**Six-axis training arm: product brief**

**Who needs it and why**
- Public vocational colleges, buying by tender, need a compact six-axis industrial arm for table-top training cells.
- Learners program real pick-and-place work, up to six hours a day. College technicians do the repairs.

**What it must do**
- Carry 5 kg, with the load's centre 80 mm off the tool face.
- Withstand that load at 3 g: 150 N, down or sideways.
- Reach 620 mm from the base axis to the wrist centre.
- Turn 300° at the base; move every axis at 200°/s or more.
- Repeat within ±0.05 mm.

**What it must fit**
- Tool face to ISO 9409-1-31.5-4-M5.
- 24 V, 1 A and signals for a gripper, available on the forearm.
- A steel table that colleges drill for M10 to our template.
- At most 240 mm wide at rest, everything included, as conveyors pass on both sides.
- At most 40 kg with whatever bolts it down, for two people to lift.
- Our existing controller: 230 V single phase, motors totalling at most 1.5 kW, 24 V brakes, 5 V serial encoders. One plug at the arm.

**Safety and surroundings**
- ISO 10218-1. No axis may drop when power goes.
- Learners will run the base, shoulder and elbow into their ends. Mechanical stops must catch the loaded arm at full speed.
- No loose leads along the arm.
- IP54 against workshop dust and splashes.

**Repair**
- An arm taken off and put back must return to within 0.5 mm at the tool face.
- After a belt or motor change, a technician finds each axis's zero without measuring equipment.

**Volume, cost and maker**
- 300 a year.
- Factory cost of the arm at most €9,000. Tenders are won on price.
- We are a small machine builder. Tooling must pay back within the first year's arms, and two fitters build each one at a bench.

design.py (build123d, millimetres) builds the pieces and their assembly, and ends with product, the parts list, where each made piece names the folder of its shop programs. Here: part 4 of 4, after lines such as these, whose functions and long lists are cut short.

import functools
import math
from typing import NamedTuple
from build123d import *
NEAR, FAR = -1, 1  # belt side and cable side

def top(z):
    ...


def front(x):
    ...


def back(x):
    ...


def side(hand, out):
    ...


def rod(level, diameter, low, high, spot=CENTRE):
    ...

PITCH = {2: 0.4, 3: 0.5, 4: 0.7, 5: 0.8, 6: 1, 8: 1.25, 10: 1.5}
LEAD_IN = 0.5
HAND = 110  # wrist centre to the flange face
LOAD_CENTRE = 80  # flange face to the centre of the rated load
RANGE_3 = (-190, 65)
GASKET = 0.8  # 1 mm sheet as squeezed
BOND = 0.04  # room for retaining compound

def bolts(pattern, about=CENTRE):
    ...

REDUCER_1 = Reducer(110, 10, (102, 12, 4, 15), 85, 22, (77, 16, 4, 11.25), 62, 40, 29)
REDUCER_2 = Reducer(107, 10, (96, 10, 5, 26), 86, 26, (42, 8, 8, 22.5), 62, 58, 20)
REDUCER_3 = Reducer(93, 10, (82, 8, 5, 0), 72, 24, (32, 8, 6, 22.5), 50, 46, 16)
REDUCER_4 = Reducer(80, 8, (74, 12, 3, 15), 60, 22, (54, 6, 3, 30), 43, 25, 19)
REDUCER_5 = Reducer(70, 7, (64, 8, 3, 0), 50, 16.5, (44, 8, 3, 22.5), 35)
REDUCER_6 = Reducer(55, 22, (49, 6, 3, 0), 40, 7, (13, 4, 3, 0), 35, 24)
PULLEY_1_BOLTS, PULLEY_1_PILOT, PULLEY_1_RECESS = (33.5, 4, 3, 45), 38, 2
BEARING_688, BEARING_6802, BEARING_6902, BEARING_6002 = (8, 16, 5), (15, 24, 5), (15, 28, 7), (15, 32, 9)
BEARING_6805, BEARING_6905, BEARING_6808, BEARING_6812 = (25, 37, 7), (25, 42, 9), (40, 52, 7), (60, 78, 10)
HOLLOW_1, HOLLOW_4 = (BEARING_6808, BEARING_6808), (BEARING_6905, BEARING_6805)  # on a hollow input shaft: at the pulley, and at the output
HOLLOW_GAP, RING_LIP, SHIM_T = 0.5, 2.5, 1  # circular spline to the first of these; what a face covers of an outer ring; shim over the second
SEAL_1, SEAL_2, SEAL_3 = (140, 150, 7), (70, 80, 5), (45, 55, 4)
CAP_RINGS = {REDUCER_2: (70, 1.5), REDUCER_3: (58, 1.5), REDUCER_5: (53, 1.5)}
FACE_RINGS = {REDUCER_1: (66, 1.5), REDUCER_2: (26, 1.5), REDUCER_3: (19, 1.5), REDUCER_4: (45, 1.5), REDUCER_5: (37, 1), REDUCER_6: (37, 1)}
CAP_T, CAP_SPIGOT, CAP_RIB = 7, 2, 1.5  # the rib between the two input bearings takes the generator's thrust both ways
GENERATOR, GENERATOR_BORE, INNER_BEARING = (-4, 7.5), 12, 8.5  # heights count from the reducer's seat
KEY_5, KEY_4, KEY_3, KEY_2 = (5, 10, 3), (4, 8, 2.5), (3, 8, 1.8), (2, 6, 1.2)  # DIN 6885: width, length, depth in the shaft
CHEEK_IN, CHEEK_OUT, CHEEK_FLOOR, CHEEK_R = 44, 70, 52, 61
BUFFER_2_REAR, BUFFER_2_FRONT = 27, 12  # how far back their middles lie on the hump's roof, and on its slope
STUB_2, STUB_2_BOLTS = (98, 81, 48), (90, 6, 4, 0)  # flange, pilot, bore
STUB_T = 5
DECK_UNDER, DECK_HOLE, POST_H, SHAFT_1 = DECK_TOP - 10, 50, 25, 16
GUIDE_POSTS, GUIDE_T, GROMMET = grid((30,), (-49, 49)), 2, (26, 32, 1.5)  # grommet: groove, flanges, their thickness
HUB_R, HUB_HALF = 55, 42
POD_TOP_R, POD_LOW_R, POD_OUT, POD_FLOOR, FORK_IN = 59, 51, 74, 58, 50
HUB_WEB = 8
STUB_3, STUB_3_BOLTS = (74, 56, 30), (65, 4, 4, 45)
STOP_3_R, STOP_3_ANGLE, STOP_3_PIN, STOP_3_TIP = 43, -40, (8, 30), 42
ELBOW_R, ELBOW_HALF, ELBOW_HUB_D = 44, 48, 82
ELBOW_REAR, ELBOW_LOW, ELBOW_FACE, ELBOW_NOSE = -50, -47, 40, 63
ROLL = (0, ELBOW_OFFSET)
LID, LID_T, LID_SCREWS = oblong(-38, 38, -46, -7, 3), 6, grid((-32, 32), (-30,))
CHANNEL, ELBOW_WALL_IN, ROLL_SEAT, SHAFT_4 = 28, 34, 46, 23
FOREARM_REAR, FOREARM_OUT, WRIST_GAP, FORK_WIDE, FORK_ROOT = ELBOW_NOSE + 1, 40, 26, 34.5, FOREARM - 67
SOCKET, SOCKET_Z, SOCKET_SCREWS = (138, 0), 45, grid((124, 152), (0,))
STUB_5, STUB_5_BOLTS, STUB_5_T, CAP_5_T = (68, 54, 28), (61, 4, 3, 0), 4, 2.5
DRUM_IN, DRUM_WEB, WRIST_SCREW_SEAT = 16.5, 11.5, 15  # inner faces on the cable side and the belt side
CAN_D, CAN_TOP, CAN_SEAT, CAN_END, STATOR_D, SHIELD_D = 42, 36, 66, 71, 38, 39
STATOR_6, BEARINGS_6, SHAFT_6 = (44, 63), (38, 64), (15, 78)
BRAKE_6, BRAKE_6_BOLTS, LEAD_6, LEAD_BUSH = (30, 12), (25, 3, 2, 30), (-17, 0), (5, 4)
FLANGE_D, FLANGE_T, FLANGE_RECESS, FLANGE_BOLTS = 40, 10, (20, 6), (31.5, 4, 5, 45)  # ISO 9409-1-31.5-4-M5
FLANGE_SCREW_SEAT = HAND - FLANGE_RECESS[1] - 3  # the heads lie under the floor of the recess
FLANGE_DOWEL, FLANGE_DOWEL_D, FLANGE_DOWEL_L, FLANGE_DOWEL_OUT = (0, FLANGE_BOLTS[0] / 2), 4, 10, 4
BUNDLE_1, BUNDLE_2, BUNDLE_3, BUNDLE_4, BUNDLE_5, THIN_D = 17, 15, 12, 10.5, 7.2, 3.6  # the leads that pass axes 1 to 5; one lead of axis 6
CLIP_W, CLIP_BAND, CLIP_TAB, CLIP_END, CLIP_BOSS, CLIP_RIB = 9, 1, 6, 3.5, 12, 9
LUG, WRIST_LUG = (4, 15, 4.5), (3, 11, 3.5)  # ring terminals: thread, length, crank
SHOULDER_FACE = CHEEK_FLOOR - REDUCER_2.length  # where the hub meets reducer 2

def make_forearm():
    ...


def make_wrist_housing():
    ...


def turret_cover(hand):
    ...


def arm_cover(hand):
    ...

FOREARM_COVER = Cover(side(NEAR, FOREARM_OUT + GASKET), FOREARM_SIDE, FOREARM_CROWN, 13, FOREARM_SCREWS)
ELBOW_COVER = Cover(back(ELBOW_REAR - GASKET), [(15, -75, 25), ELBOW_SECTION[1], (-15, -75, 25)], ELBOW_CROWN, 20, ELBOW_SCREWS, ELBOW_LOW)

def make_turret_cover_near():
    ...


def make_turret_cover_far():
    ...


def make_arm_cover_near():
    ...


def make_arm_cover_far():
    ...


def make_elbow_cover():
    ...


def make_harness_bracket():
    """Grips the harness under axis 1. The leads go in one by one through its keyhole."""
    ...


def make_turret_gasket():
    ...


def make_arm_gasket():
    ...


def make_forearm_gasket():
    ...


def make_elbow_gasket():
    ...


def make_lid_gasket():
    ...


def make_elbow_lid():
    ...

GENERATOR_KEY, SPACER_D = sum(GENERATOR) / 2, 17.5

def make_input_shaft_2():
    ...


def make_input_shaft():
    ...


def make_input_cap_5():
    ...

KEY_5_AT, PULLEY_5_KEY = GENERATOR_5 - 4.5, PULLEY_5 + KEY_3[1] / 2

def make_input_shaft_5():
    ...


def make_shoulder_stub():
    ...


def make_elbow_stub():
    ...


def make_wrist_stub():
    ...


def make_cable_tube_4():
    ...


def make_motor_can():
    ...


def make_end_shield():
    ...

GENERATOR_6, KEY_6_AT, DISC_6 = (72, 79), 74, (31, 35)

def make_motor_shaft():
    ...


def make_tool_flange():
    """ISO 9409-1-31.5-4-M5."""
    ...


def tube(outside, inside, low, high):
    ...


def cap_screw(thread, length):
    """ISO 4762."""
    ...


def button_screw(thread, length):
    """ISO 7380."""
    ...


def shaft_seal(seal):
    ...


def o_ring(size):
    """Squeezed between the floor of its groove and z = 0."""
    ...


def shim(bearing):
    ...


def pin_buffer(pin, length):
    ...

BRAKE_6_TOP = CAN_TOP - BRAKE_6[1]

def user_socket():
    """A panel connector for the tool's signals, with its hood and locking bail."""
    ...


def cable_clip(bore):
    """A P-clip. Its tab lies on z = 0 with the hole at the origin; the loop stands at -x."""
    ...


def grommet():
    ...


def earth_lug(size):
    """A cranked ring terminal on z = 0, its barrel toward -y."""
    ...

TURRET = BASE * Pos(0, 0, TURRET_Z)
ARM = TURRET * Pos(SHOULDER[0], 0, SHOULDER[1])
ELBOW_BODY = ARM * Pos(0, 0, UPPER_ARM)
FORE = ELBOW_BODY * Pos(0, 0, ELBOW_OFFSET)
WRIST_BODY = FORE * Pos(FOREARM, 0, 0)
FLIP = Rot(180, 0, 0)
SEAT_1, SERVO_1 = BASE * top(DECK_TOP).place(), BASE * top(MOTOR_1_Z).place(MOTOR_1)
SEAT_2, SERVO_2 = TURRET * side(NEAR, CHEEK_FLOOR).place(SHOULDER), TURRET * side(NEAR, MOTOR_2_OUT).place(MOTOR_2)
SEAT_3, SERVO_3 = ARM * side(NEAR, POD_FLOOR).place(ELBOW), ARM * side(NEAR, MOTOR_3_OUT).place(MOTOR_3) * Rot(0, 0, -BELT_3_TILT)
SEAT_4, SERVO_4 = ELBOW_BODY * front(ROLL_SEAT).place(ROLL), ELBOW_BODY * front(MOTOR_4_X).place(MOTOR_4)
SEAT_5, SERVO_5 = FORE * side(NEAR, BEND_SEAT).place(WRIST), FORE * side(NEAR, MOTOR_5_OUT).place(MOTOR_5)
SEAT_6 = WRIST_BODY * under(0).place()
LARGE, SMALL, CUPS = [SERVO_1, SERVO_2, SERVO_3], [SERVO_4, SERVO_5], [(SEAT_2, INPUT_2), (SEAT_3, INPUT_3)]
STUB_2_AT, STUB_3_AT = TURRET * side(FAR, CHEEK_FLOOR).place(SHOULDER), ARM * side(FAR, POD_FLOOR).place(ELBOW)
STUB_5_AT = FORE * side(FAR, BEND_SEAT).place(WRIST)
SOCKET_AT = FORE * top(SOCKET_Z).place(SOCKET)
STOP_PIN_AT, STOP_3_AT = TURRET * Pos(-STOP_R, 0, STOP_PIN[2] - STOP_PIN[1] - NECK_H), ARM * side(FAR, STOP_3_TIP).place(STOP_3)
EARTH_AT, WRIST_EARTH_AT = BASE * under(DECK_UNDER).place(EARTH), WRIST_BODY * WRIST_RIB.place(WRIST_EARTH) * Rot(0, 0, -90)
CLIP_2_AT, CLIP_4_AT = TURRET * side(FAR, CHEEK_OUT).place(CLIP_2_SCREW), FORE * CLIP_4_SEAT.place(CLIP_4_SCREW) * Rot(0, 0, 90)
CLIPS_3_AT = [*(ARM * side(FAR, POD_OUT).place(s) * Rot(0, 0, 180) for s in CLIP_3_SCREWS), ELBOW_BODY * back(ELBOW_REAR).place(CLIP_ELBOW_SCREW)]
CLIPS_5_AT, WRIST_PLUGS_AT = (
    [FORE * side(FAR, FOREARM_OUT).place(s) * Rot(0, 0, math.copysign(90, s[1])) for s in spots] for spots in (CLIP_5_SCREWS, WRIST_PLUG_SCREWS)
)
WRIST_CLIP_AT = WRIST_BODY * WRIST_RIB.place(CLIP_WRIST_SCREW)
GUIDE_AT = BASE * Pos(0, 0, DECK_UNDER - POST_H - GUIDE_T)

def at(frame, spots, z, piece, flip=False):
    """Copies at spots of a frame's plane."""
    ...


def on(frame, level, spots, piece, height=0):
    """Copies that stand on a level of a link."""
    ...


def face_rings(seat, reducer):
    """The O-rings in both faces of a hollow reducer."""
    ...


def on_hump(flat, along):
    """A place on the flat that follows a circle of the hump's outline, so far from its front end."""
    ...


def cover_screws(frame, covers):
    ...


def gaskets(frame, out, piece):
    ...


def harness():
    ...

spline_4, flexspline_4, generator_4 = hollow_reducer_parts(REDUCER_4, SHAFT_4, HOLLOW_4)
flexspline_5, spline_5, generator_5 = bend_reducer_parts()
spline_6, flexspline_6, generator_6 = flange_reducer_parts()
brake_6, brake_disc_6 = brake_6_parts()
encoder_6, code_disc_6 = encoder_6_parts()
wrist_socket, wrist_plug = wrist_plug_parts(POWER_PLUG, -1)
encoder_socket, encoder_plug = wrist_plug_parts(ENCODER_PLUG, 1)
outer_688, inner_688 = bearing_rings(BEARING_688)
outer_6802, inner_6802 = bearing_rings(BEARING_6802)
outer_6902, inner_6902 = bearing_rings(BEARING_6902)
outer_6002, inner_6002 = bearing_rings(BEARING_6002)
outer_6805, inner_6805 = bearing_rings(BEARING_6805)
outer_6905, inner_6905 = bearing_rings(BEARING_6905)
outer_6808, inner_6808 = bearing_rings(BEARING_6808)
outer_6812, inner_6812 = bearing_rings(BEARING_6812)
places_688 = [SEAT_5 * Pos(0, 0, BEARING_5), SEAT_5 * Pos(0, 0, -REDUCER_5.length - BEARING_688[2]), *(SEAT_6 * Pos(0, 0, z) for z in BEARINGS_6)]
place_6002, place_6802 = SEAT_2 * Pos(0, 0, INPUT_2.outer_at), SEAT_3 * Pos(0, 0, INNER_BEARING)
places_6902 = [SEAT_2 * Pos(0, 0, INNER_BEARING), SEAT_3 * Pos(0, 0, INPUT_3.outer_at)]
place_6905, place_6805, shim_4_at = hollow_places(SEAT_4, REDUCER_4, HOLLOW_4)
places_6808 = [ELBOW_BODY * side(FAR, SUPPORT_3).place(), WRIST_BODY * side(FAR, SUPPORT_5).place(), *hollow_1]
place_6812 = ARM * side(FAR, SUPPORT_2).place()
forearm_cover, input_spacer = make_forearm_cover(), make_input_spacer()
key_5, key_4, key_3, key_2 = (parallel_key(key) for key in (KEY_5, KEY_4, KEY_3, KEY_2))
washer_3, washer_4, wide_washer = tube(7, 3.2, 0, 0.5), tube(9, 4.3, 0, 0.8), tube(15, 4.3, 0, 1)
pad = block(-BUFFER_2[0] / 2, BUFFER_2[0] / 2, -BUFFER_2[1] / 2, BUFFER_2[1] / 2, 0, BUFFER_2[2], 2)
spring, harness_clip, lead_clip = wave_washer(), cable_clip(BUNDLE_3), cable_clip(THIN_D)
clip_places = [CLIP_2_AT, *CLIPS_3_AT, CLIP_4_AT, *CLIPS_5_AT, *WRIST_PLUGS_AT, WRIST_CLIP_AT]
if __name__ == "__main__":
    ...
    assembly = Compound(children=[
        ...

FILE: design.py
        SEAT_2 * Pos(0, 0, -REDUCER_2.length) * FLIP * o_ring(FACE_RINGS[REDUCER_2]),  # Face O-ring 2-1
        SEAT_3 * Pos(0, 0, -REDUCER_3.length) * FLIP * o_ring(FACE_RINGS[REDUCER_3]),  # Face O-ring 3-1
        SEAT_2 * make_input_shaft_2(),  # Input shaft 2-1
        SEAT_3 * make_input_shaft(),  # Input shaft-1
        *[seat * Pos(0, 0, z - CAP_RIB) * input_spacer for seat, stack in CUPS for z in (stack.outer_at, stack.pulley_at)],  # Input spacer
        place_6002 * outer_6002,  # Bearing 6002 outer-1
        place_6002 * inner_6002,  # Bearing 6002 inner-1
        place_6802 * outer_6802,  # Bearing 6802 outer-1
        place_6802 * inner_6802,  # Bearing 6802 inner-1
        *[place * outer_6902 for place in places_6902],  # Bearing 6902 outer
        *[place * inner_6902 for place in places_6902],  # Bearing 6902 inner
        *[seat * Pos(GENERATOR_BORE / 2 - KEY_4[2], 0, GENERATOR_KEY) * key_4 for seat, _ in CUPS],  # Key 4
        *[seat * Pos(0, 0, GENERATOR[0]) * FLIP * wide_washer for seat, _ in CUPS],  # Generator washer
        *[seat * Pos(0, 0, GENERATOR[0] - 1) * FLIP * cap_screw(4, 8) for seat, _ in CUPS],  # Generator screw
        *at(SEAT_2, bolts(REDUCER_2.flange_bolts), REDUCER_2.flange_t + CAP_T, cap_screw(5, 25)),  # Reducer screw M5
        *at(SEAT_3, bolts(REDUCER_3.flange_bolts), REDUCER_3.flange_t + CAP_T, cap_screw(5, 25)),  # Reducer screw M5
        *on(ARM, side(FAR, HUB_WEB - SHOULDER_FACE), bolts(REDUCER_2.face_bolts), cap_screw(8, 20)),  # Shoulder screw
        *on(ELBOW_BODY, side(FAR, -CHANNEL), bolts(REDUCER_3.face_bolts), cap_screw(6, 16)),  # Elbow screw
        STUB_2_AT * make_shoulder_stub(),  # Shoulder stub-1
        STUB_3_AT * make_elbow_stub(),  # Elbow stub-1
        *at(STUB_2_AT, bolts(STUB_2_BOLTS), STUB_T, cap_screw(4, 12)),  # Stub screw M4
        *at(STUB_3_AT, bolts(STUB_3_BOLTS), STUB_T, cap_screw(4, 12)),  # Stub screw M4
        place_6812 * outer_6812,  # Bearing 6812 outer-1
        place_6812 * inner_6812,  # Bearing 6812 inner-1
        *[place * outer_6808 for place in places_6808],  # Bearing 6808 outer
        *[place * inner_6808 for place in places_6808],  # Bearing 6808 inner
        ARM * side(FAR, HUB_HALF - SEAL_2[2] - LEAD_IN).place() * shaft_seal(SEAL_2),  # Shoulder seal-1
        ELBOW_BODY * side(FAR, ELBOW_HALF - SEAL_3[2] - LEAD_IN).place() * shaft_seal(SEAL_3),  # Elbow seal-1
        *[place * pad for place in (on_hump(2, BUFFER_2_FRONT), on_hump(3, BUFFER_2_REAR))],  # Shoulder buffer
        STOP_3_AT * rod(top(0), STOP_3_PIN[0], 0, STOP_3_PIN[1]),  # Elbow stop pin-1
        STOP_3_AT * pin_buffer(STOP_3_PIN, FORK_IN - STOP_3_TIP - 0.5),  # Elbow buffer-1
        # axis 4
        FORE * make_forearm(),  # Forearm-1
        SEAT_4 * spline_4,  # Circular spline 4-1
        SEAT_4 * flexspline_4,  # Flexspline 4-1
        SEAT_4 * generator_4,  # Wave generator 4-1
        *on(ELBOW_BODY, back(ELBOW_WALL_IN), bolts(REDUCER_4.face_bolts, ROLL), cap_screw(3, 20)),  # Roll screw
        *at(SEAT_4, bolts(REDUCER_4.flange_bolts), REDUCER_4.length, cap_screw(3, 14), flip=True),  # Forearm screw
        *face_rings(SEAT_4, REDUCER_4),  # Face O-ring 4
        place_6905 * outer_6905,  # Bearing 6905 outer-1
        place_6905 * inner_6905,  # Bearing 6905 inner-1
        place_6805 * outer_6805,  # Bearing 6805 outer-1
        place_6805 * inner_6805,  # Bearing 6805 inner-1
        shim_4_at * shim(HOLLOW_4[1]),  # Shim 4-1
        shim_4_at * Pos(0, 0, SHIM_T) * make_cable_tube_4(),  # Cable tube 4-1
        SOCKET_AT * user_socket(),  # User socket-1
        *on(FORE, top(SOCKET_Z), SOCKET_SCREWS, button_screw(3, 8), 2),  # User socket screw
        # axis 5
        WRIST_BODY * make_wrist_housing(),  # Wrist housing-1
        SEAT_5 * flexspline_5,  # Flexspline 5-1
        SEAT_5 * spline_5,  # Circular spline 5-1
        SEAT_5 * generator_5,  # Wave generator 5-1
        SEAT_5 * make_input_cap_5(),  # Input cap 5-1
        SEAT_5 * make_input_shaft_5(),  # Input shaft 5-1
        SEAT_5 * Pos(BEARING_688[0] / 2 - KEY_2[2], 0, KEY_5_AT) * key_2,  # Key 2
        *[place * outer_688 for place in places_688],  # Bearing 688 outer
        *[place * inner_688 for place in places_688],  # Bearing 688 inner
        places_688[1] * FLIP * spring,  # Wave washer
        SEAT_5 * Pos(0, 0, REDUCER_5.flange_t) * o_ring(CAP_RINGS[REDUCER_5]),  # Cap O-ring 5-1
        SEAT_5 * Pos(0, 0, -REDUCER_5.length) * FLIP * o_ring(FACE_RINGS[REDUCER_5]),  # Wrist O-ring
        *at(SEAT_5, bolts(REDUCER_5.flange_bolts), REDUCER_5.flange_t + CAP_5_T, button_screw(3, 16)),  # Reducer screw M3
        *on(WRIST_BODY, side(FAR, -WRIST_SCREW_SEAT), bolts(REDUCER_5.face_bolts), cap_screw(3, 10)),  # Wrist screw
        STUB_5_AT * make_wrist_stub(),  # Wrist stub-1
        *at(STUB_5_AT, bolts(STUB_5_BOLTS), STUB_5_T, cap_screw(3, 12)),  # Stub screw M3
        # axis 6
        SEAT_6 * make_motor_can(),  # Motor can-1
        SEAT_6 * Pos(*LEAD_6) * tube(*LEAD_BUSH, CAN_TOP, STATOR_6[0]),  # Lead bush-1
        SEAT_6 * make_end_shield(),  # End shield-1
        places_688[3] * Pos(0, 0, BEARING_688[2]) * spring,  # Wave washer
        SEAT_6 * Pos(0, 0, CAN_END) * FLIP * o_ring(FACE_RINGS[REDUCER_6]),  # Wrist O-ring
        SEAT_6 * make_motor_shaft(),  # Motor shaft-1
        SEAT_6 * tube(STATOR_D, 23, *STATOR_6),  # Stator 6-1
        SEAT_6 * tube(22, 10 + BOND, STATOR_6[0] + 2, STATOR_6[1] - 2),  # Rotor 6-1
        SEAT_6 * brake_6,  # Brake 6-1
        SEAT_6 * brake_disc_6,  # Brake disc 6-1
        SEAT_6 * encoder_6,  # Encoder 6-1
        SEAT_6 * code_disc_6,  # Code disc 6-1
        *at(SEAT_6, bolts(BRAKE_6_BOLTS), BRAKE_6_TOP - 1.5, cap_screw(2, 20), flip=True),  # Brake screw
        SEAT_6 * Pos(BEARING_688[0] / 2 - KEY_2[2], 0, KEY_6_AT) * key_2,  # Key 2
        SEAT_6 * spline_6,  # Circular spline 6-1
        SEAT_6 * flexspline_6,  # Flexspline 6-1
        SEAT_6 * generator_6,  # Wave generator 6-1
        *at(SEAT_6, bolts(REDUCER_6.flange_bolts), CAN_END + REDUCER_6.flange_t, cap_screw(3, 35)),  # Head screw
        SEAT_6 * make_tool_flange(),  # Tool flange-1
        SEAT_6 * Pos(*FLANGE_DOWEL, HAND - FLANGE_T + FLANGE_DOWEL_OUT - FLANGE_DOWEL_L) * rod(top(0), FLANGE_DOWEL_D, 0, FLANGE_DOWEL_L),  # Flange dowel-1
        *at(SEAT_6, bolts(REDUCER_6.face_bolts), FLANGE_SCREW_SEAT, cap_screw(3, 10)),  # Flange screw
        # harness fittings
        CLIP_2_AT * cable_clip(BUNDLE_2),  # Turret clip-1
        *[place * harness_clip for place in CLIPS_3_AT],  # Harness clip
        CLIP_4_AT * cable_clip(BUNDLE_4),  # Forearm clip-1
        *[place * lead_clip for place in CLIPS_5_AT],  # Wrist lead clip
        WRIST_CLIP_AT * cable_clip(BUNDLE_5),  # Wrist clip-1
        *[place * Pos(0, 0, 2 * CLIP_BAND) * cap_screw(3, 8) for place in clip_places],  # Clip screw
        WRIST_PLUGS_AT[0] * wrist_socket,  # Wrist socket-1
        WRIST_PLUGS_AT[0] * wrist_plug,  # Wrist plug-1
        WRIST_PLUGS_AT[1] * encoder_socket,  # Encoder socket-1
        WRIST_PLUGS_AT[1] * encoder_plug,  # Encoder plug-1
        GUIDE_AT * make_harness_bracket(),  # Harness bracket-1
        GUIDE_AT * grommet(),  # Grommet-1
        *at(GUIDE_AT, GUIDE_POSTS, 0, cap_screw(4, 8), flip=True),  # Bracket screw
        EARTH_AT * earth_lug(LUG),  # Earth lug-1
        EARTH_AT * tube(8, 4.3, 0.8, 1.3),  # Earth washer-1
        EARTH_AT * Pos(0, 0, 1.3) * cap_screw(4, 8),  # Earth screw-1
        WRIST_EARTH_AT * earth_lug(WRIST_LUG),  # Wrist earth lug-1
        WRIST_EARTH_AT * tube(6, 3.2, 0.8, 1.2),  # Wrist earth washer-1
        WRIST_EARTH_AT * Pos(0, 0, 1.2) * cap_screw(3, 6),  # Wrist earth screw-1
        # covers
        TURRET * make_turret_cover_near(),  # Turret cover near-1
        TURRET * make_turret_cover_far(),  # Turret cover far-1
        ARM * make_arm_cover_near(),  # Arm cover near-1
        ARM * make_arm_cover_far(),  # Arm cover far-1
        *[FORE * turn * forearm_cover for turn in (Pos(), FLIP)],  # Forearm cover
        ELBOW_BODY * make_elbow_cover(),  # Elbow cover-1
        ELBOW_BODY * front(ELBOW_FACE + GASKET).place() * make_elbow_lid(),  # Elbow lid-1
        ELBOW_BODY * front(ELBOW_FACE - 0.1).place() * make_lid_gasket(),  # Lid gasket-1
        *gaskets(TURRET, CHEEK_OUT, make_turret_gasket()),  # Turret gasket
        *gaskets(ARM, POD_OUT, make_arm_gasket()),  # Arm gasket
        *gaskets(FORE, FOREARM_OUT, make_forearm_gasket()),  # Forearm gasket
        ELBOW_BODY * front(ELBOW_REAR - GASKET - 0.1).place() * make_elbow_gasket(),  # Elbow gasket-1
        *cover_screws(TURRET, [turret_cover(NEAR), turret_cover(FAR)]),  # Turret cover screw
        *cover_screws(ARM, [arm_cover(NEAR), arm_cover(FAR)]),  # Arm cover screw
        *cover_screws(FORE, [FOREARM_COVER]),  # Forearm cover screw
        *cover_screws(FORE * FLIP, [FOREARM_COVER]),  # Forearm cover screw
        *cover_screws(ELBOW_BODY, [ELBOW_COVER]),  # Elbow cover screw
        *on(ELBOW_BODY, front(ELBOW_FACE), LID_SCREWS, cap_screw(3, 10), GASKET + LID_T - 3),  # Lid screw
    ])

    TEAL, X, Y, Z = "#22808e paint", (1, 0, 0), (0, 1, 0), (0, 0, 1)
    BACK, OUT, DOWN = (-1, 0, 0), (0, -1, 0), (0, 0, -1)
    TOOL_POINT = list((SEAT_6 * Pos(0, 0, HAND + LOAD_CENTRE)).position)

    def made(name, material, finish):
        return {name: {"folder": name.lower().replace(" ", "_"), "material": material, "finish": finish}}

    def bought(what, grams, finish="steel", material="alloy steel 42CrMo4", **more):
        return {"bought": what, "grams": grams, "finish": finish, "material": material, **more}

    def threads(pattern, mouth, end):
        return [{"male": False, "d": pattern[2], "pitch": PITCH[pattern[2]], "from": [*s, mouth], "to": [*s, end]} for s in bolts(pattern)]

    def screws(finish, **names):
        return {name.replace("_", " "): {"bought": size, "finish": finish} for name, size in names.items()}

    def n(name, first=1, last=None):
        """The copies first to last of a piece."""
        return [f"{name}-{k}" for k in range(first, (last or first) + 1)]

    def one(*names):
        return [f"{name}-1" for name in names]

    def put(copies, way=None, travel=40):
        return {"put": copies, "from": list(way), "travel": travel} if way else {"put": copies}

    def group(name, *steps):
        return {"group": name, "steps": list(steps)}

    def wound(copy):
        # An endless belt is hooked over its pulleys as its motor goes in, and tensioned by sliding the motor out
        return {"put": [copy], "in_place": "wound"}

    def rings(size, first, last=None):
        return n(f"Bearing {size} outer", first, last) + n(f"Bearing {size} inner", first, last)

    def reducer(axis):
        return one(f"Circular spline {axis}", f"Flexspline {axis}", f"Wave generator {axis}")

    def case(watts, k):
        return [f"{part} {watts}-{k}" for part in ("Stator", "Brake", "Encoder")]

    def way_of(frame, local):
        return [round(v, 4) for v in Plane(frame).from_local_coords(local) - frame.position]

    def hinge(name, carrier, body, frame, axis, limits=None):
        return {
            "name": name, "type": "hinge", "on": carrier, "moves": body, "at": list(frame.position), "axis": list(axis),
            **({"range": limits} if limits else {})
        }

    def large_motor(axis, frame):
        """A 400 W servo with its plate and pulley, built on the bench."""
        along, against = way_of(frame, Z), way_of(frame, DOWN)
        return group(
            f"motor {axis}", put(case(400, axis) + n("Rotor 400", axis)), put(one(f"Motor plate {axis}"), along),
            put(n("Motor screw M5", 4 * axis - 3, 4 * axis), against, 130), put(n("Key 5", axis), way_of(frame, X), 10),
            put(n("Pulley 24", axis), along, 20), put(n("Set screw long", axis), way_of(frame, X), 20)
        )

    def small_motor(axis, k, frame, mount):
        along, against = way_of(frame, Z), way_of(frame, DOWN)
        return group(
            f"motor {axis}", put(case(100, k) + n("Rotor 100", k)), put(n("Key 3", k), way_of(frame, X), 10), put(n("Pulley 15", k), along, 20),
            put(n("Set screw short", k), way_of(frame, X), 20), put(one(mount), along), put(n("Motor screw M4", 4 * k - 3, 4 * k), against, 100)
        )

    def cup_drive(axis, k, shaft, inner, outer):
        """A cup reducer with its cap, input shaft and pulley, built on the bench. Each bearing is pressed by its inner ring, the shaft backed."""
        return [
            group(f"shaft {axis}", put(one(shaft)), put(inner, OUT, 50), put(n("Key 4", k), X, 10)),
            group(
                f"input {axis}", put(one(f"Input cap {axis}")), put([f"@shaft {axis}"], Y), put(n("Input spacer", 2 * k - 1), OUT, 30),
                put(outer, OUT, 30), put(n("Input spacer", 2 * k), OUT, 20), put(n("Key 5", 3 + k), X, 10), put(n("Pulley 24", 3 + k), OUT, 20),
                put(n("Set screw long", 3 + k), X, 20)
            ),
            group(
                f"drive {axis}", put(reducer(axis)), put(one(f"Cap O-ring {axis}"), OUT, 10), put([f"@input {axis}"], OUT, 30),
                put(n("Generator washer", k), Y), put(n("Generator screw", k), Y), put(one(f"Face O-ring {axis}"), Y, 10)
            ),
        ]

    def tension(thread, first, last, way, travel=30):
        return [put(n(f"Washer {thread}", first, last), way, travel), put(n(f"Tension screw {thread}", first, last), way, travel)]

    def close(gasket_copy, cover, screw_copies, way):
        return [put([gasket_copy], way), put([cover], way, 60), put(screw_copies, way)]

    SERVO_LARGE = "AC servo motor 400 W 230 V, 60 frame, 1.27 N m, 6000 rpm, with 24 V spring brake and absolute encoder"
    SERVO_SMALL = "AC servo motor 100 W 230 V, 40 frame, short robot version, 0.32 N m, 6000 rpm, with 24 V spring brake and absolute encoder"
    MOTOR_KIT = "frameless servo motor kit 80 W, 38 mm, 0.16 N m, 8000 rpm"
    BRAKE_KIT, ENCODER_KIT = "spring brake 24 V 4 W, 0.14 N m", "absolute multi-turn kit encoder 5 V, 17 bit"
    GEARS = {
        1: "strain wave reducer size 25, hollow shaft unit with crossed roller bearing, 80:1",
        2: "strain wave reducer size 25, cup unit with crossed roller bearing, 100:1",
        3: "strain wave reducer size 20, cup unit with crossed roller bearing, 100:1",
        4: "strain wave reducer size 17, hollow shaft unit with crossed roller bearing, 50:1",
        5: "strain wave reducer size 14, full-length high-torque hat unit with crossed roller bearing, 100:1",
        6: "strain wave reducer size 14, short cup unit with crossed roller bearing, 80:1",
    }

    BELT_STAGES = [  # link, reducer, motor, direction, the motor's pulley and the reducer's
        ["base", SEAT_1, SERVO_1, Z, "Pulley 24-1", "Pulley axis 1-1"],
        ["turret", SEAT_2, SERVO_2, Y, "Pulley 24-2", "Pulley 24-4"],
        ["upper arm", SEAT_3, SERVO_3, Y, "Pulley 24-3", "Pulley 24-5"],
        ["elbow housing", SEAT_4, SERVO_4, X, "Pulley 15-1", "Pulley axis 4-1"],
        ["forearm", SEAT_5, SERVO_5, Y, "Pulley 15-2", "Pulley 15-3"],
    ]
    PLUG_SET = (
        "modular heavy-duty connector size 10B with gasket, latched hood and two conduit glands; each half has a Harting Han-Modular "
        "hinged frame of 3 places with earth contact, a Han DD double module (2 places, 36 poles 400 V 10 A) "
        "and a Han Shielded module basic (1 place, 27 screened poles 32 V 4 A)"
    )
    WRIST_PLUGS = "keyed wire connector 8 pole 600 V 3 A, latched, with a screw tab"
    ENCODER_PLUG_SET = "keyed and screened wire connector 6 pole 30 V 1 A, latched, with a screw tab"
    BUFFER = "polyurethane 90 Shore A"
    CASTINGS = [
        "Base", "Turret", "Upper arm", "Elbow housing", "Forearm", "Wrist housing", "Turret cover near", "Turret cover far", "Arm cover near",
        "Arm cover far", "Forearm cover", "Elbow cover"
    ]
    ALUMINIUM = [
        "Motor plate 1", "Motor plate 2", "Motor plate 3", "Motor bracket 4", "Motor plate 5", "Input cap 2", "Input cap 3", "Input cap 5",
        "Motor can", "End shield"
    ]
    MADE = [
        # The foundry delivers the castings solution-treated and aged to T6
        (CASTINGS, "aluminium A356", TEAL),
        (ALUMINIUM, "aluminium 6061-T6", "aluminium"),
        (["Pulley 24", "Pulley 15", "Pulley axis 1", "Pulley axis 4"], "aluminium 6061-T6", "anodised aluminium"),
        (["Elbow lid"], "aluminium 6061-T6", TEAL),
        (["Connector plate", "Bottom plate"], "aluminium 5052-H32", TEAL),
        (["Harness bracket"], "aluminium 5052-H32", "aluminium"),
        (["Mounting plate"], "mild steel S235", "blackened steel"),
        (["Stop dog"], "structural steel S355", "blackened steel"),
        (["Input shaft 2", "Input shaft", "Input shaft 5", "Motor shaft", "Input spacer"], "alloy steel 42CrMo4", "steel"),
        (["Shoulder stub", "Elbow stub", "Wrist stub"], "alloy steel 42CrMo4", "blackened steel"),
        (["Tool flange"], "stainless steel 303", "stainless steel"),
        (["Cable tube 1", "Cable tube 4"], "acetal (POM)", "white plastic"),
        (
            ["Turret gasket", "Arm gasket", "Forearm gasket", "Elbow gasket", "Lid gasket", "Connector gasket", "Bottom gasket"], "rubber NBR",
            "black rubber"
        ),
        (["Encoder board"], "FR4", "green plastic"),
    ]

    product = {
        "name": "Six-axis industrial robot arm",
        "yearly": 300,
        "pieces": {
            **{key: value for names, material, finish in MADE for name in names for key, value in made(name, material, finish).items()},
            "Stator 400": bought(SERVO_LARGE, 900, "black paint"),
            "Brake 400": bought(SERVO_LARGE, 400, "dark grey paint"),
            "Encoder 400": bought(SERVO_LARGE, 80, "black plastic", "PBT-GF30"),
            "Rotor 400": bought(SERVO_LARGE, 320),
            "Stator 100": bought(SERVO_SMALL, 330, "black paint"),
            "Brake 100": bought(SERVO_SMALL, 170, "dark grey paint"),
            "Encoder 100": bought(SERVO_SMALL, 30, "black plastic", "PBT-GF30"),
            "Rotor 100": bought(SERVO_SMALL, 100),
            "Stator 6": bought(MOTOR_KIT, 75, "copper"),
            "Rotor 6": bought(MOTOR_KIT, 30),
            "Brake 6": bought(BRAKE_KIT, 45, "blackened steel"),
            "Brake disc 6": bought(BRAKE_KIT, 5),
            "Encoder 6": bought(ENCODER_KIT, 6, "black plastic", "PBT-GF30"),
            "Code disc 6": bought(ENCODER_KIT, 3),
            "Circular spline 1": bought(GEARS[1], 620, threads=threads(REDUCER_1.face_bolts, 0, 12)),
            "Flexspline 1": bought(GEARS[1], 650),
            "Wave generator 1": bought(GEARS[1], 330, threads=threads(PULLEY_1_BOLTS, -SHAFT_1, 8 - SHAFT_1)),
            "Circular spline 2": bought(GEARS[2], 800),
            "Flexspline 2": bought(GEARS[2], 500, threads=threads(REDUCER_2.face_bolts, -REDUCER_2.length, -11)),
            "Wave generator 2": bought(GEARS[2], 200),
            "Circular spline 3": bought(GEARS[3], 560),
            "Flexspline 3": bought(GEARS[3], 300, threads=threads(REDUCER_3.face_bolts, -REDUCER_3.length, -11)),
            "Wave generator 3": bought(GEARS[3], 120),
            "Circular spline 4": bought(GEARS[4], 290, threads=threads(REDUCER_4.face_bolts, 0, 12)),
            "Flexspline 4": bought(GEARS[4], 280),
            "Wave generator 4": bought(GEARS[4], 140),
            "Flexspline 5": bought(GEARS[5], 210),
            "Circular spline 5": bought(GEARS[5], 150, threads=threads(REDUCER_5.face_bolts, -REDUCER_5.length, 7 - REDUCER_5.length)),
            "Wave generator 5": bought(GEARS[5], 50),
            "Circular spline 6": bought(GEARS[6], 190, TEAL),
            "Flexspline 6": bought(GEARS[6], 120, TEAL, threads=threads(REDUCER_6.face_bolts, HAND - FLANGE_T - 1.7, HAND - FLANGE_T - 10)),
            "Wave generator 6": bought(GEARS[6], 40),
            # All ball bearings are bought as 2RS, with rubber seals that keep the reducers' grease in
            **{f"Bearing {size} {part}": {"bought": f"BEARING {size}"} for size in (688, 6802, 6902, 6002, 6805) for part in ("outer", "inner")},
            **{
                f"Bearing {size} {part}": bought("ball bearing {}-2RS {}x{}x{}".format(size, *sizes), grams, material="bearing steel 100Cr6")
                for size, sizes, grams in [(6905, BEARING_6905, 21), (6808, BEARING_6808, 17), (6812, BEARING_6812, 52)] for part in ("outer", "inner")
            },
            "Wave washer": bought("wave spring washer 13x15.8x0.3, three waves, 0.8 high, 32 N at 0.5", 0.1, material="spring steel", flexible=True),
            "Shim 1": bought("shim ring 47x52x1", 3, material="steel DC01"),
            "Shim 4": bought("shim ring 32x37x1", 2, material="steel DC01"),
            "Wear sleeve": bought("thin-walled seal sleeve 140x13, hard and plunge-ground", 13, "stainless steel", "stainless steel 304"),
            **{
                f"Belt {axis}": bought(f"toothed belt HTD {size}", grams, "black rubber", "rubber CR")
                for axis, size, grams in [(1, "305-5M-9", 11), (2, "345-5M-9", 12), (3, "440-5M-9", 16), (4, "215-5M-6", 5), (5, "295-5M-6", 7)]
            },
            **{
                name: bought("radial shaft seal {}x{}x{}".format(*seal), grams, "black rubber", "rubber NBR")
                for name, seal, grams in [("Turret seal", SEAL_1, 25), ("Shoulder seal", SEAL_2, 7), ("Elbow seal", SEAL_3, 3)]
            },
            **{
                name: {"bought": "ORING {}x{}".format(*size)}
                for name, size in [
                    ("Cap O-ring 2", CAP_RINGS[REDUCER_2]), ("Cap O-ring 3", CAP_RINGS[REDUCER_3]), ("Cap O-ring 5", CAP_RINGS[REDUCER_5]),
                    ("Face O-ring 1", FACE_RINGS[REDUCER_1]), ("Face O-ring 2", FACE_RINGS[REDUCER_2]), ("Face O-ring 3", FACE_RINGS[REDUCER_3]),
                    ("Face O-ring 4", FACE_RINGS[REDUCER_4]), ("Wrist O-ring", FACE_RINGS[REDUCER_5])
                ]
            },
            **{
                f"Key {key[0]}": bought("parallel key DIN 6885 A {0}x{0}x{1}".format(*key), key[0] ** 2 * key[1] / 140, material="steel C45")
                for key in (KEY_5, KEY_4, KEY_3, KEY_2)
            },
            "Deck post": bought(
                "hexagon spacer M4x25, male and female", 9, "zinc steel", "free-cutting steel 11SMnPb30",
                threads=[
                    {"male": True, "d": 4, "pitch": 0.7, "from": [0, 0, 0], "to": [0, 0, -8]},
                    {"male": False, "d": 4, "pitch": 0.7, "from": [0, 0, POST_H], "to": [0, 0, POST_H - 10]}
                ]
            ),
            "Generator washer": bought("large washer 4.3x15x1", 1.3, material="steel DC01"),
            "Base socket": bought(PLUG_SET, 80, "#55575a paint", "aluminium A380"),
            "Module frame": bought(PLUG_SET, 45, "zinc", "zinc"),
            "Power module": bought(PLUG_SET, 30, "light grey plastic", "PC V0"),
            "Signal module": bought(PLUG_SET, 15, "light grey plastic", "PC V0"),
            "Cable plug": bought(PLUG_SET, 200, "#55575a paint", "aluminium A380"),
            "Cable gland": bought(PLUG_SET, 20, "black plastic", "PA6"),
            "User socket": bought("panel connector 8 pole 24 V 2 A, with locking hood", 20, "black plastic", "PA6"),
            **{
                name: bought(f"cushioned P-clip {size} mm", grams, "zinc steel", "steel DC01")
                for name, size, grams in [
                    ("Turret clip", 14, 5), ("Harness clip", 11, 4), ("Forearm clip", 10, 4), ("Wrist clip", 6.5, 3), ("Wrist lead clip", 3, 2)
                ]
            },
            "Wrist socket": bought(WRIST_PLUGS, 4, "white plastic", "PA6"),
            "Wrist plug": bought(WRIST_PLUGS, 3, "white plastic", "PA6"),
            "Encoder socket": bought(ENCODER_PLUG_SET, 3, "black plastic", "PA6"),
            "Encoder plug": bought(ENCODER_PLUG_SET, 2, "black plastic", "PA6"),
            "Grommet": bought("split grommet 16 mm for a 26 mm hole", 3, "black rubber", "rubber NBR"),
            "Lead bush": bought("silicone sleeve 4x5x8", 0.1, "white plastic", "silicone"),
            "Earth washer": bought("serrated lock washer DIN 6798 A 4.3", 0.2, "zinc steel", "spring steel"),
            "Earth lug": bought("crimp ring terminal M4 for 1.5 mm2", 1, "zinc steel", "copper"),
            "Wrist earth washer": bought("serrated lock washer DIN 6798 A 3.2", 0.06, "zinc steel", "spring steel"),
            "Wrist earth lug": bought("crimp ring terminal M3 for 0.5 mm2", 0.5, "zinc steel", "copper"),
            "Battery": bought("lithium primary cell ER14505 3.6 V in a clip holder, with lead and plug", 26, "#5a3a8a plastic", "ABS"),
            # All screws but the two earth screws go in with medium thread locker, which also seals the threads that go through a wall
            **screws(
                "blackened steel", Table_screw="ISO4762 M10x20", Stop_screw="ISO4762 M6x30", Shoulder_screw="ISO4762 M8x20",
                Elbow_screw="ISO4762 M6x16", Reducer_screw_M5="ISO4762 M5x25", Motor_screw_M5="ISO4762 M5x16", Deck_screw="ISO4762 M4x20",
                Turret_screw="ISO4762 M4x20", Tension_screw_M4="ISO4762 M4x16", Motor_screw_M4="ISO4762 M4x12", Stub_screw_M4="ISO4762 M4x12",
                Generator_screw="ISO4762 M4x8", Head_screw="ISO4762 M3x35", Roll_screw="ISO4762 M3x20", Pulley_screw="ISO4762 M3x16",
                Reducer_screw_M3="ISO7380 M3x16", Forearm_screw="ISO4762 M3x14", Tension_screw_M3="ISO4762 M3x12", Stub_screw_M3="ISO4762 M3x12",
                Flange_screw="ISO4762 M3x10", Wrist_screw="ISO4762 M3x10", Lid_screw="ISO4762 M3x10", Brake_screw="ISO4762 M2x20",
                Set_screw_long="ISO4026 M3x6", Set_screw_short="ISO4026 M3x3"
            ),
            **screws(
                "blackened steel", Turret_cover_screw="ISO4762 M3x16", Arm_cover_screw="ISO4762 M3x16", Forearm_cover_screw="ISO4762 M3x16",
                Elbow_cover_screw="ISO4762 M3x16"
            ),
            **screws(
                "zinc steel", Foot_screw="ISO4762 M8x25", Connector_plate_screw="ISO7380 M4x10", Socket_screw="ISO4762 M4x6",
                Battery_screw="ISO4762 M3x5", Clip_screw="ISO4762 M3x8", Earth_screw="ISO4762 M4x8", Bracket_screw="ISO4762 M4x8",
                User_socket_screw="ISO7380 M3x8", Bottom_screw="ISO7380 M3x8", Board_screw="ISO7380 M3x6", Washer_M4="ISO7089 M4",
                Washer_M3="ISO7089 M3", Standoff="STANDOFF M3x6", Wrist_earth_screw="ISO4762 M3x6"
            ),
            **screws("steel", Dowel="ISO2338 6x16", Flange_dowel="ISO2338 4x10"),
            "Stop pin": bought("dowel pin ISO 8734 10x40, hardened to 60 HRC", 25, material="bearing steel 100Cr6"),
            "Elbow stop pin": bought("dowel pin ISO 8734 8x30, hardened to 60 HRC", 12, material="bearing steel 100Cr6"),
            "Turret buffer": bought(f"buffer sleeve 10x14x10, {BUFFER}", 1, "black rubber", "rubber PU"),
            "Elbow buffer": bought(f"buffer sleeve 8x12x7.5, {BUFFER}", 0.6, "black rubber", "rubber PU"),
            "Shoulder buffer": bought(f"buffer pad 20x36x9, {BUFFER}", 9, "black rubber", "rubber PU"),
        },
        "bodies": {
            "base": one("Mounting plate", "Base"),
            "turret": one(
                "Turret", "Flexspline 1", "Cable tube 1", "Shim 1", "Wear sleeve", "Stop pin", "Turret buffer", "Circular spline 2", "Input cap 2",
                "Cap O-ring 2", "Motor plate 2", "Belt 2", "Shoulder stub", "Bearing 6812 inner", "Bearing 6902 outer", "Bearing 6002 outer",
                "Turret clip", "Clip screw", "Turret cover near", "Turret cover far"
            )
            + case(400, 2) + n("Turret screw", 1, 12) + n("Reducer screw M5", 1, 10) + n("Motor screw M5", 5, 8) + n("Washer M4", 5, 7)
            + n("Tension screw M4", 5, 7) + n("Stub screw M4", 1, 6) + n("Bearing 6808 outer", 4) + n("Face O-ring 1", 2) + n("Shoulder buffer", 1, 2)
            + n("Turret gasket", 1, 2) + n("Turret cover screw", 1, 12),
            "upper arm": one(
                "Upper arm", "Flexspline 2", "Face O-ring 2", "Bearing 6812 outer", "Shoulder seal", "Circular spline 3", "Input cap 3",
                "Cap O-ring 3", "Bearing 6802 outer", "Motor plate 3", "Belt 3", "Elbow stub", "Bearing 6808 inner", "Elbow stop pin", "Elbow buffer",
                "Arm cover near", "Arm cover far"
            )
            + case(400, 3) + n("Shoulder screw", 1, 8) + n("Reducer screw M5", 11, 18) + n("Motor screw M5", 9, 12) + n("Washer M4", 8, 11)
            + n("Tension screw M4", 8, 11) + n("Stub screw M4", 7, 10) + n("Bearing 6902 outer", 2) + n("Harness clip", 1, 2) + n("Clip screw", 2, 3)
            + n("Arm gasket", 1, 2) + n("Arm cover screw", 1, 14),
            "elbow housing": one(
                "Elbow housing", "Flexspline 3", "Face O-ring 3", "Bearing 6808 outer", "Elbow seal", "Circular spline 4", "Face O-ring 4",
                "Bearing 6905 outer", "Motor bracket 4", "Belt 4", "Elbow cover", "Elbow gasket", "Elbow lid", "Lid gasket"
            )
            + case(100, 1) + n("Elbow screw", 1, 8) + n("Roll screw", 1, 6) + n("Motor screw M4", 1, 4) + n("Washer M3", 1, 4)
            + n("Tension screw M3", 1, 4) + n("Harness clip", 3) + n("Clip screw", 4) + n("Elbow cover screw", 1, 4) + n("Lid screw", 1, 2),
            "forearm": one(
                "Forearm", "Flexspline 4", "Bearing 6805 outer", "Shim 4", "Cable tube 4", "User socket", "Flexspline 5", "Input cap 5",
                "Cap O-ring 5", "Bearing 688 outer", "Motor plate 5", "Belt 5", "Wrist stub", "Forearm clip", "Wrist socket", "Wrist plug",
                "Encoder socket", "Encoder plug"
            )
            + case(100, 2) + n("Face O-ring 4", 2) + n("Bearing 6808 inner", 2) + n("Forearm screw", 1, 12) + n("User socket screw", 1, 2)
            + n("Reducer screw M3", 1, 8) + n("Stub screw M3", 1, 4) + n("Motor screw M4", 5, 8) + n("Washer M3", 5, 8) + n("Tension screw M3", 5, 8)
            + n("Wrist lead clip", 1, 2) + n("Clip screw", 5, 9) + n("Forearm cover", 1, 2) + n("Forearm gasket", 1, 2)
            + n("Forearm cover screw", 1, 20),
            "wrist": one(
                "Wrist housing", "Circular spline 5", "Motor can", "Lead bush", "End shield", "Stator 6", "Brake 6", "Encoder 6", "Circular spline 6",
                "Wrist clip", "Wrist earth lug", "Wrist earth washer", "Wrist earth screw"
            )
            + n("Bearing 6808 outer", 2) + n("Bearing 688 outer", 2, 4) + n("Wave washer", 1, 2) + n("Wrist O-ring", 1, 2) + n("Wrist screw", 1, 8)
            + n("Brake screw", 1, 3) + n("Head screw", 1, 6) + n("Clip screw", 10),
            "flange": one("Tool flange", "Flexspline 6", "Flange dowel") + n("Flange screw", 1, 4),
            **{f"rotor {k}": n("Rotor 400", k) + n("Key 5", k) + n("Pulley 24", k) + n("Set screw long", k) for k in (1, 2, 3)},
            **{f"rotor {k + 3}": n("Rotor 100", k) + n("Key 3", k) + n("Pulley 15", k) + n("Set screw short", k) for k in (1, 2)},
            "rotor 6": one("Motor shaft", "Rotor 6", "Brake disc 6", "Code disc 6", "Wave generator 6") + n("Key 2", 2)
            + n("Bearing 688 inner", 3, 4),
            "input 1": one("Wave generator 1", "Pulley axis 1") + n("Pulley screw", 1, 4) + n("Bearing 6808 inner", 3, 4),
            **{
                f"input {k + 1}": one(f"Wave generator {k + 1}", *own)
                + [f"{name}-{k}" for name in ("Bearing 6902 inner", "Key 4", "Generator washer", "Generator screw")]
                + [f"{name}-{k + 3}" for name in ("Key 5", "Pulley 24", "Set screw long")] + n("Input spacer", 2 * k - 1, 2 * k)
                for k, own in enumerate([("Input shaft 2", "Bearing 6002 inner"), ("Input shaft", "Bearing 6802 inner")], 1)
            },
            "input 4": one("Wave generator 4", "Pulley axis 4", "Bearing 6905 inner", "Bearing 6805 inner") + n("Key 3", 4) + n("Set screw short", 4),
            "input 5": one("Wave generator 5", "Input shaft 5", "Key 2") + n("Key 3", 3) + n("Pulley 15", 3) + n("Set screw short", 3)
            + n("Bearing 688 inner", 1, 2),
        },
        "joins": [
            # Dowels are m6 in H7 holes, seals and the bush 0.2 over their seats, standoffs clinched; all are drawn at nominal size
            *([copy, "Mounting plate-1", "press"] for copy in n("Dowel", 1, 2)),
            *([copy, "Connector plate-1", "press"] for copy in n("Standoff", 1, 4)),
            *(
                [f"Bearing {size} inner-{k}", f"{shaft}-1", "press"]
                for size, k, shaft in [
                    (6808, 3, "Wave generator 1"), (6808, 4, "Wave generator 1"), (6902, 1, "Input shaft 2"), (6002, 1, "Input shaft 2"),
                    (6802, 1, "Input shaft"), (6902, 2, "Input shaft"), (6905, 1, "Wave generator 4"), (6805, 1, "Wave generator 4"),
                    (688, 1, "Input shaft 5"), (688, 2, "Input shaft 5"), (688, 3, "Motor shaft"), (688, 4, "Motor shaft")
                ]
            ),
            ["Bearing 6812 outer-1", "Upper arm-1", "press"],
            ["Bearing 6808 outer-1", "Elbow housing-1", "press"],
            ["Bearing 6808 outer-2", "Wrist housing-1", "press"],
            ["Turret seal-1", "Base-1", "press"],
            ["Shoulder seal-1", "Upper arm-1", "press"],
            ["Elbow seal-1", "Elbow housing-1", "press"],
            ["Flange dowel-1", "Flexspline 6-1", "press"],
            ["Lead bush-1", "Motor can-1", "press"],
            *([copy, "Turret-1", "glue"] for copy in n("Shoulder buffer", 1, 2)),
            ["Turret buffer-1", "Stop pin-1", "glue"],
            ["Elbow buffer-1", "Elbow stop pin-1", "glue"],
            ["Stop pin-1", "Turret-1", "glue"],  # this and the rest with retaining compound
            ["Wear sleeve-1", "Turret-1", "glue"],
            ["Elbow stop pin-1", "Upper arm-1", "glue"],
            ["Stator 6-1", "Motor can-1", "glue"],
            ["Rotor 6-1", "Motor shaft-1", "glue"],
            ["Wave generator 6-1", "Motor shaft-1", "glue"],
            ["Brake disc 6-1", "Motor shaft-1", "glue"],
            ["Code disc 6-1", "Motor shaft-1", "glue"],
        ],
        "joints": [
            # Axes 1 to 3 meet their buffers just past both ends of their ranges.
            # Over the base's plug, with axis 1 beyond 150 degrees either way, the controller keeps axis 2 under 125 degrees.
            hinge("axis 1", "base", "turret", TURRET, Z, [-170, 170]),
            hinge("axis 2", "turret", "upper arm", ARM, Y, [-90, 135]),
            hinge("axis 3", "upper arm", "elbow housing", ELBOW_BODY, Y, list(RANGE_3)),
            hinge("axis 4", "elbow housing", "forearm", SEAT_4, X, [-190, 190]),
            hinge("axis 5", "forearm", "wrist", WRIST_BODY, Y, [-210, 30]),
            hinge("axis 6", "wrist", "flange", SEAT_6 * Pos(0, 0, CAN_END + 18), DOWN, [-360, 360]),
            *(hinge(f"input {k}", carrier, f"input {k}", seat, axis) for k, (carrier, seat, _, axis, *_) in enumerate(BELT_STAGES, 1)),
            *(hinge(f"rotor {k}", carrier, f"rotor {k}", servo, axis) for k, (carrier, _, servo, axis, *_) in enumerate(BELT_STAGES, 1)),
            hinge("rotor 6", "wrist", "rotor 6", SEAT_6 * Pos(0, 0, STATOR_6[0]), DOWN),
        ],
        "couples": [
            *(
                {
                    "follows": f"input {k}" if k < 6 else "rotor 6", "drive": f"axis {k}", "ratio": ratio,
                    "between": one(f"Wave generator {k}", f"Flexspline {k}" if ratio < 0 else f"Circular spline {k}"), "unit": True
                }
                for k, ratio in enumerate([-80, -100, -100, -50, 101, -80], 1)
            ),
            *(
                {"follows": f"rotor {k}", "drive": f"input {k}", "between": stage[-2:], "belt": f"Belt {k}-1"}
                for k, stage in enumerate(BELT_STAGES, 1)
            ),
        ],
        # A rating is what the motor gives through belt and reducer at 60 to 70% efficiency, or the reducer's limit where that is lower.
        "drives": [
            {"joint": "axis 1", "by": ["Stator 400-1", "Rotor 400-1"], "rated": 82, "peak": 178, "speed": 300, "brake": True},
            {"joint": "axis 2", "by": ["Stator 400-2", "Rotor 400-2"], "rated": 87, "peak": 204, "speed": 250, "brake": True},
            {"joint": "axis 3", "by": ["Stator 400-3", "Rotor 400-3"], "rated": 52, "peak": 107, "speed": 300, "brake": True},
            {"joint": "axis 4", "by": ["Stator 100-1", "Rotor 100-1"], "rated": 18, "peak": 44, "speed": 375, "brake": True},
            {"joint": "axis 5", "by": ["Stator 100-2", "Rotor 100-2"], "rated": 10, "peak": 36, "speed": 350, "brake": True},
            {"joint": "axis 6", "by": ["Stator 6-1", "Rotor 6-1"], "rated": 5.4, "peak": 16, "speed": 600, "brake": True},
        ],
        "tools": [{"on": "Tool flange-1", "at": TOOL_POINT, "payload_kg": 5}],
        # Supply: the cabinet takes 230 V single phase, 2 kVA, and reaches the arm by two cables on one keyed plug.
        # 325 V DC bus: six servo amplifiers in the cabinet. Amplifiers 1 to 3 give 2.8 A, 8.4 A peak, over 4 x 0.5 mm2;
        #   amplifiers 4 to 6 give 1 A, 3 A peak, over 4 x 0.2 mm2. Each has one orange lead from the base's socket to its motor,
        #   on a row of its own in the power module: U, V, W, earth, and the brake's pair beyond the earth.
        # 24 V, 3 A: six brake outputs of the safety board, 0.3 A each, on a pair in each orange lead; 1 A for the tool, on the black lead.
        # 5 V, 1.5 A: from the amplifiers over the signal lead to the encoder board, which guards it by a self-resetting fuse and hands it, with one
        #   RS-485 pair and the backup voltage, to each encoder on a green lead. The board joins all screens and bonds them to its plate.
        #   The signal lead and the black lead end in the signal module, and their screens on its screen.
        # Power and signals never share a module or plug. In the wrist's power plug, an empty pair of poles parts the phases from the brake.
        # 3.6 V, 0.3 mA: the cell behind the connector plate keeps the turn counts, over the red and the black wire and the board's diode.
        #   The board's 0.47 F capacitor keeps them for a quarter of an hour while the cell is changed.
        # Earth: the yellow-green wire from the module frame to its own screw under the deck. A core in each orange lead earths its motor's
        #   case, and so the link that this is screwed to; that of motor 6 ends in a ring terminal on its own screw in the wrist housing.
        # Stop: the pendant's button and the guard open two channels in the cabinet, which take the torque off all amplifiers
        #   and the 24 V off all brakes, so that these close by their springs. The arm has no fan.
        # Each lead is drawn as one round cable; its own small plugs for motor and board are left out
        "cables": harness(),
        "order": [
            group(
                "hollow drive 1", put(reducer(1)), put(rings(6808, 3), DOWN, 30), put(rings(6808, 4), Z, 20), put(one("Face O-ring 1"), DOWN, 30),
                put(n("Face O-ring 1", 2), Z, 20), put(one("Pulley axis 1"), DOWN, 20), put(n("Pulley screw", 1, 4), DOWN, 30)
            ),
            group(
                "turret", put(one("Turret")), put(one("Wear sleeve"), DOWN, 30), put(one("Stop pin"), DOWN), put(one("Turret buffer"), DOWN, 20),
                put(n("Shoulder buffer", 1, 2), Z, 140), put(one("Cable tube 1"), DOWN), put(one("Shim 1"), DOWN, 90),
                put(["@hollow drive 1"], DOWN, 90), put(n("Turret screw", 1, 12), DOWN, 60)
            ),
            large_motor(1, SERVO_1), large_motor(2, SERVO_2), large_motor(3, SERVO_3),
            small_motor(4, 1, SERVO_4, "Motor bracket 4"), small_motor(5, 2, SERVO_5, "Motor plate 5"),
            *cup_drive(2, 1, "Input shaft 2", rings(6902, 1), rings(6002, 1)), *cup_drive(3, 2, "Input shaft", rings(6802, 1), rings(6902, 2)),
            group(
                "hollow drive 4", put(reducer(4)), put(rings(6905, 1), BACK, 30), put(rings(6805, 1), X, 20), put(one("Face O-ring 4"), BACK, 30),
                put(n("Face O-ring 4", 2), X, 20), put(n("Key 3", 4), Y, 10), put(one("Pulley axis 4"), BACK, 20),
                put(n("Set screw short", 4), OUT, 20)
            ),
            group(
                "forearm", put(one("Forearm")), put(one("Cable tube 4"), BACK), put(one("Shim 4"), BACK, 80), put(["@hollow drive 4"], BACK, 80),
                put(n("Forearm screw", 1, 12), BACK, 60)
            ),
            group("shaft 5", put(one("Input shaft 5")), put(rings(688, 1), OUT, 30), put(one("Key 2"), X, 10)),
            group(
                "input 5", put(one("Input cap 5")), put(["@shaft 5"], Y), put(n("Key 3", 3), X, 10), put(n("Pulley 15", 3), OUT, 20),
                put(n("Set screw short", 3), X, 20)
            ),
            group(
                "drive 5", put(reducer(5)), put(one("Cap O-ring 5"), OUT, 10), put(["@input 5"], OUT), put(rings(688, 2), Y, 20),
                put(one("Wrist O-ring"), Y, 20)
            ),
            group("wrist", put(one("Wrist housing")), put(one("Wave washer"), OUT, 20)),
            group("shaft 6", put(one("Motor shaft")), put(one("Rotor 6"), DOWN), put(rings(688, 3), Z), put(rings(688, 4), DOWN, 20)),
            group("shield 6", put(one("End shield")), put(n("Wave washer", 2), Z, 20)),
            group(
                "motor 6", put(one("Motor can")), put(one("Lead bush"), Z, 20), put(one("Stator 6"), DOWN), put(["@shaft 6"], DOWN, 70),
                put(["@shield 6"], DOWN, 30), put(n("Key 2", 2), X, 10), put(one("Brake 6", "Brake disc 6"), Z, 30),
                put(one("Encoder 6", "Code disc 6"), Z, 20), put(n("Brake screw", 1, 3), Z, 30)
            ),
            group("drive 6", put(reducer(6)), put(one("Flange dowel"), DOWN, 20), put(n("Wrist O-ring", 2), Z, 10)),
            group(
                "rear", put(one("Connector plate")), put(n("Standoff", 1, 4), BACK, 20),
                put(one("Base socket", "Module frame", "Power module", "Signal module", "Cable plug") + n("Cable gland", 1, 2), BACK),
                put(n("Socket screw", 1, 4), BACK, 100),
                put(one("Encoder board"), X, 20), put(n("Board screw", 1, 4), X, 20), put(one("Battery"), X, 20), put(n("Battery screw", 1, 2), X, 20)
            ),
            group("guide", put(one("Harness bracket")), put(one("Grommet"), DOWN, 10)),
            group("plate", put(one("Mounting plate")), put(n("Dowel", 1, 2), Z, 20)),
            # axis 1, with the base on its assembly stand
            put(one("Base")), put(one("Turret seal"), Z, 20), put(["@turret"], Z, 100), put(n("Deck screw", 1, 16), DOWN, 180),
            put(one("Stop dog"), DOWN, 200), put(n("Stop screw", 1, 2), DOWN, 180),
            put(n("Deck post", 1, 2), DOWN, 180), put(["@motor 1"], DOWN, 170), *tension("M4", 1, 4, DOWN, 150), wound("Belt 1-1"),
            # axis 2
            put(one("Upper arm"), Z, 130), put(["@drive 2"], OUT, 70), put(n("Reducer screw M5", 1, 10), OUT), put(n("Shoulder screw", 1, 8), Y, 120),
            put(rings(6812, 1), Y, 60), put(one("Shoulder seal"), Y, 50), put(one("Shoulder stub"), Y, 60), put(n("Stub screw M4", 1, 6), Y),
            put(["@motor 2"], OUT, 160), *tension("M4", 5, 7, OUT), wound("Belt 2-1"),
            # axis 3
            put(one("Elbow housing"), Z, 120), put(["@drive 3"], OUT, 70), put(n("Reducer screw M5", 11, 18), OUT),
            put(n("Elbow screw", 1, 8), Y, 130), put(one("Elbow buffer"), X), put(one("Elbow stop pin"), Y),
            put(rings(6808, 1), Y, 60), put(one("Elbow seal"), Y, 50), put(one("Elbow stub"), Y, 60), put(n("Stub screw M4", 7, 10), Y),
            put(["@motor 3"], OUT, 160), *tension("M4", 8, 11, OUT), wound("Belt 3-1"),
            # axis 4
            put(["@forearm"], X, 70), put(n("Roll screw", 1, 6), BACK, 120), put(["@motor 4"], BACK, 110), *tension("M3", 1, 4, X), wound("Belt 4-1"),
            # axes 5 and 6
            put(["@wrist"], X, 100), put(["@drive 5"], OUT, 50), put(n("Reducer screw M3", 1, 8), OUT), put(n("Wrist screw", 1, 8), Y, 80),
            put(["@motor 5"], OUT, 120), *tension("M3", 5, 8, OUT), wound("Belt 5-1"),
            put(["@motor 6"], DOWN, 80), put(["@drive 6"], DOWN, 30), put(n("Head screw", 1, 6), DOWN, 50), put(one("Tool flange"), DOWN, 20),
            put(n("Flange screw", 1, 4), DOWN, 30),
            {"put": one("Wrist clip"), "path": [[3, 0, 0], [0, 60, 0]]}, put(n("Clip screw", 10), Y, 60),
            *(put(one(f"Wrist earth {name}"), Y, 60) for name in ("lug", "washer", "screw")),
            put(rings(6808, 2), Y), put(one("Wrist stub"), Y), put(n("Stub screw M3", 1, 4), Y),
            # plugs and covers, once the harness is in
            put(one("Turret clip") + n("Harness clip", 1, 2) + n("Wrist lead clip", 1, 2), Y), put(one("Forearm clip"), Y, 60),
            put(one("Wrist socket", "Wrist plug"), Y), put(one("Encoder socket", "Encoder plug"), Y),
            put(n("Clip screw", 1, 3) + n("Clip screw", 5, 9), Y, 60), put(n("Harness clip", 3), BACK), put(n("Clip screw", 4), BACK),
            *(put(one(name), DOWN, 180) for name in ("Earth lug", "Earth washer", "Earth screw")), put(["@guide"], DOWN, 150),
            put(n("Bracket screw", 1, 2), DOWN, 150),
            put(one("User socket"), Z, 30), put(n("User socket screw", 1, 2), Z, 30),
            *close("Connector gasket-1", "@rear", n("Connector plate screw", 1, 6), BACK),
            *close("Bottom gasket-1", "Bottom plate-1", n("Bottom screw", 1, 8), DOWN),
            *close("Turret gasket-1", "Turret cover near-1", n("Turret cover screw", 1, 6), OUT),
            *close("Turret gasket-2", "Turret cover far-1", n("Turret cover screw", 7, 12), Y),
            *close("Arm gasket-1", "Arm cover near-1", n("Arm cover screw", 1, 7), OUT),
            *close("Arm gasket-2", "Arm cover far-1", n("Arm cover screw", 8, 14), Y),
            *close("Forearm gasket-1", "Forearm cover-1", n("Forearm cover screw", 1, 10), OUT),
            *close("Forearm gasket-2", "Forearm cover-2", n("Forearm cover screw", 11, 20), Y),
            *close("Elbow gasket-1", "Elbow cover-1", n("Elbow cover screw", 1, 4), BACK),
            *close("Lid gasket-1", "Elbow lid-1", n("Lid screw", 1, 2), X),
            put(["@plate"], DOWN, 20),
            *({"put": [f"{name}-{k}"], "path": [[0, 0, 28], [0, 80 * (-1) ** k, 0]]} for name in ("Foot screw", "Table screw") for k in range(1, 5)),
        ],
        "show": [
            {"move": {"axis 1": -50, "axis 2": 50, "axis 3": 5, "axis 5": -55, "axis 6": -90}, "seconds": 1.3},
            {"move": {"axis 2": 15, "axis 3": -10, "axis 5": -5}, "seconds": 0.7},
            {"move": {"axis 1": 0, "axis 2": -15, "axis 3": -20, "axis 4": 120, "axis 5": -130, "axis 6": 90}, "seconds": 1.3},
            {"move": {"axis 1": 60, "axis 2": 50, "axis 3": 5, "axis 4": 0, "axis 5": -55, "axis 6": 290}, "seconds": 1.5},
            {"move": {"axis 1": 0, "axis 2": 0, "axis 3": 0, "axis 5": 0, "axis 6": 0}, "seconds": 1.3},
        ],
        "stands": False,
        "mounted": one("Mounting plate") + n("Table screw", 1, 4),
        "spec": {
            "grams": 34000,
            "volts": 230,
            "watts": 1500,
            "ip": 54,
            "mates": [["Tool flange-1", "PCD 31.5"]],
            "loads": [{"on": "Tool flange-1", "newtons": 150, "way": way, "at": TOOL_POINT} for way in (DOWN, Y)],  # the payload at 3 g
        },
    }
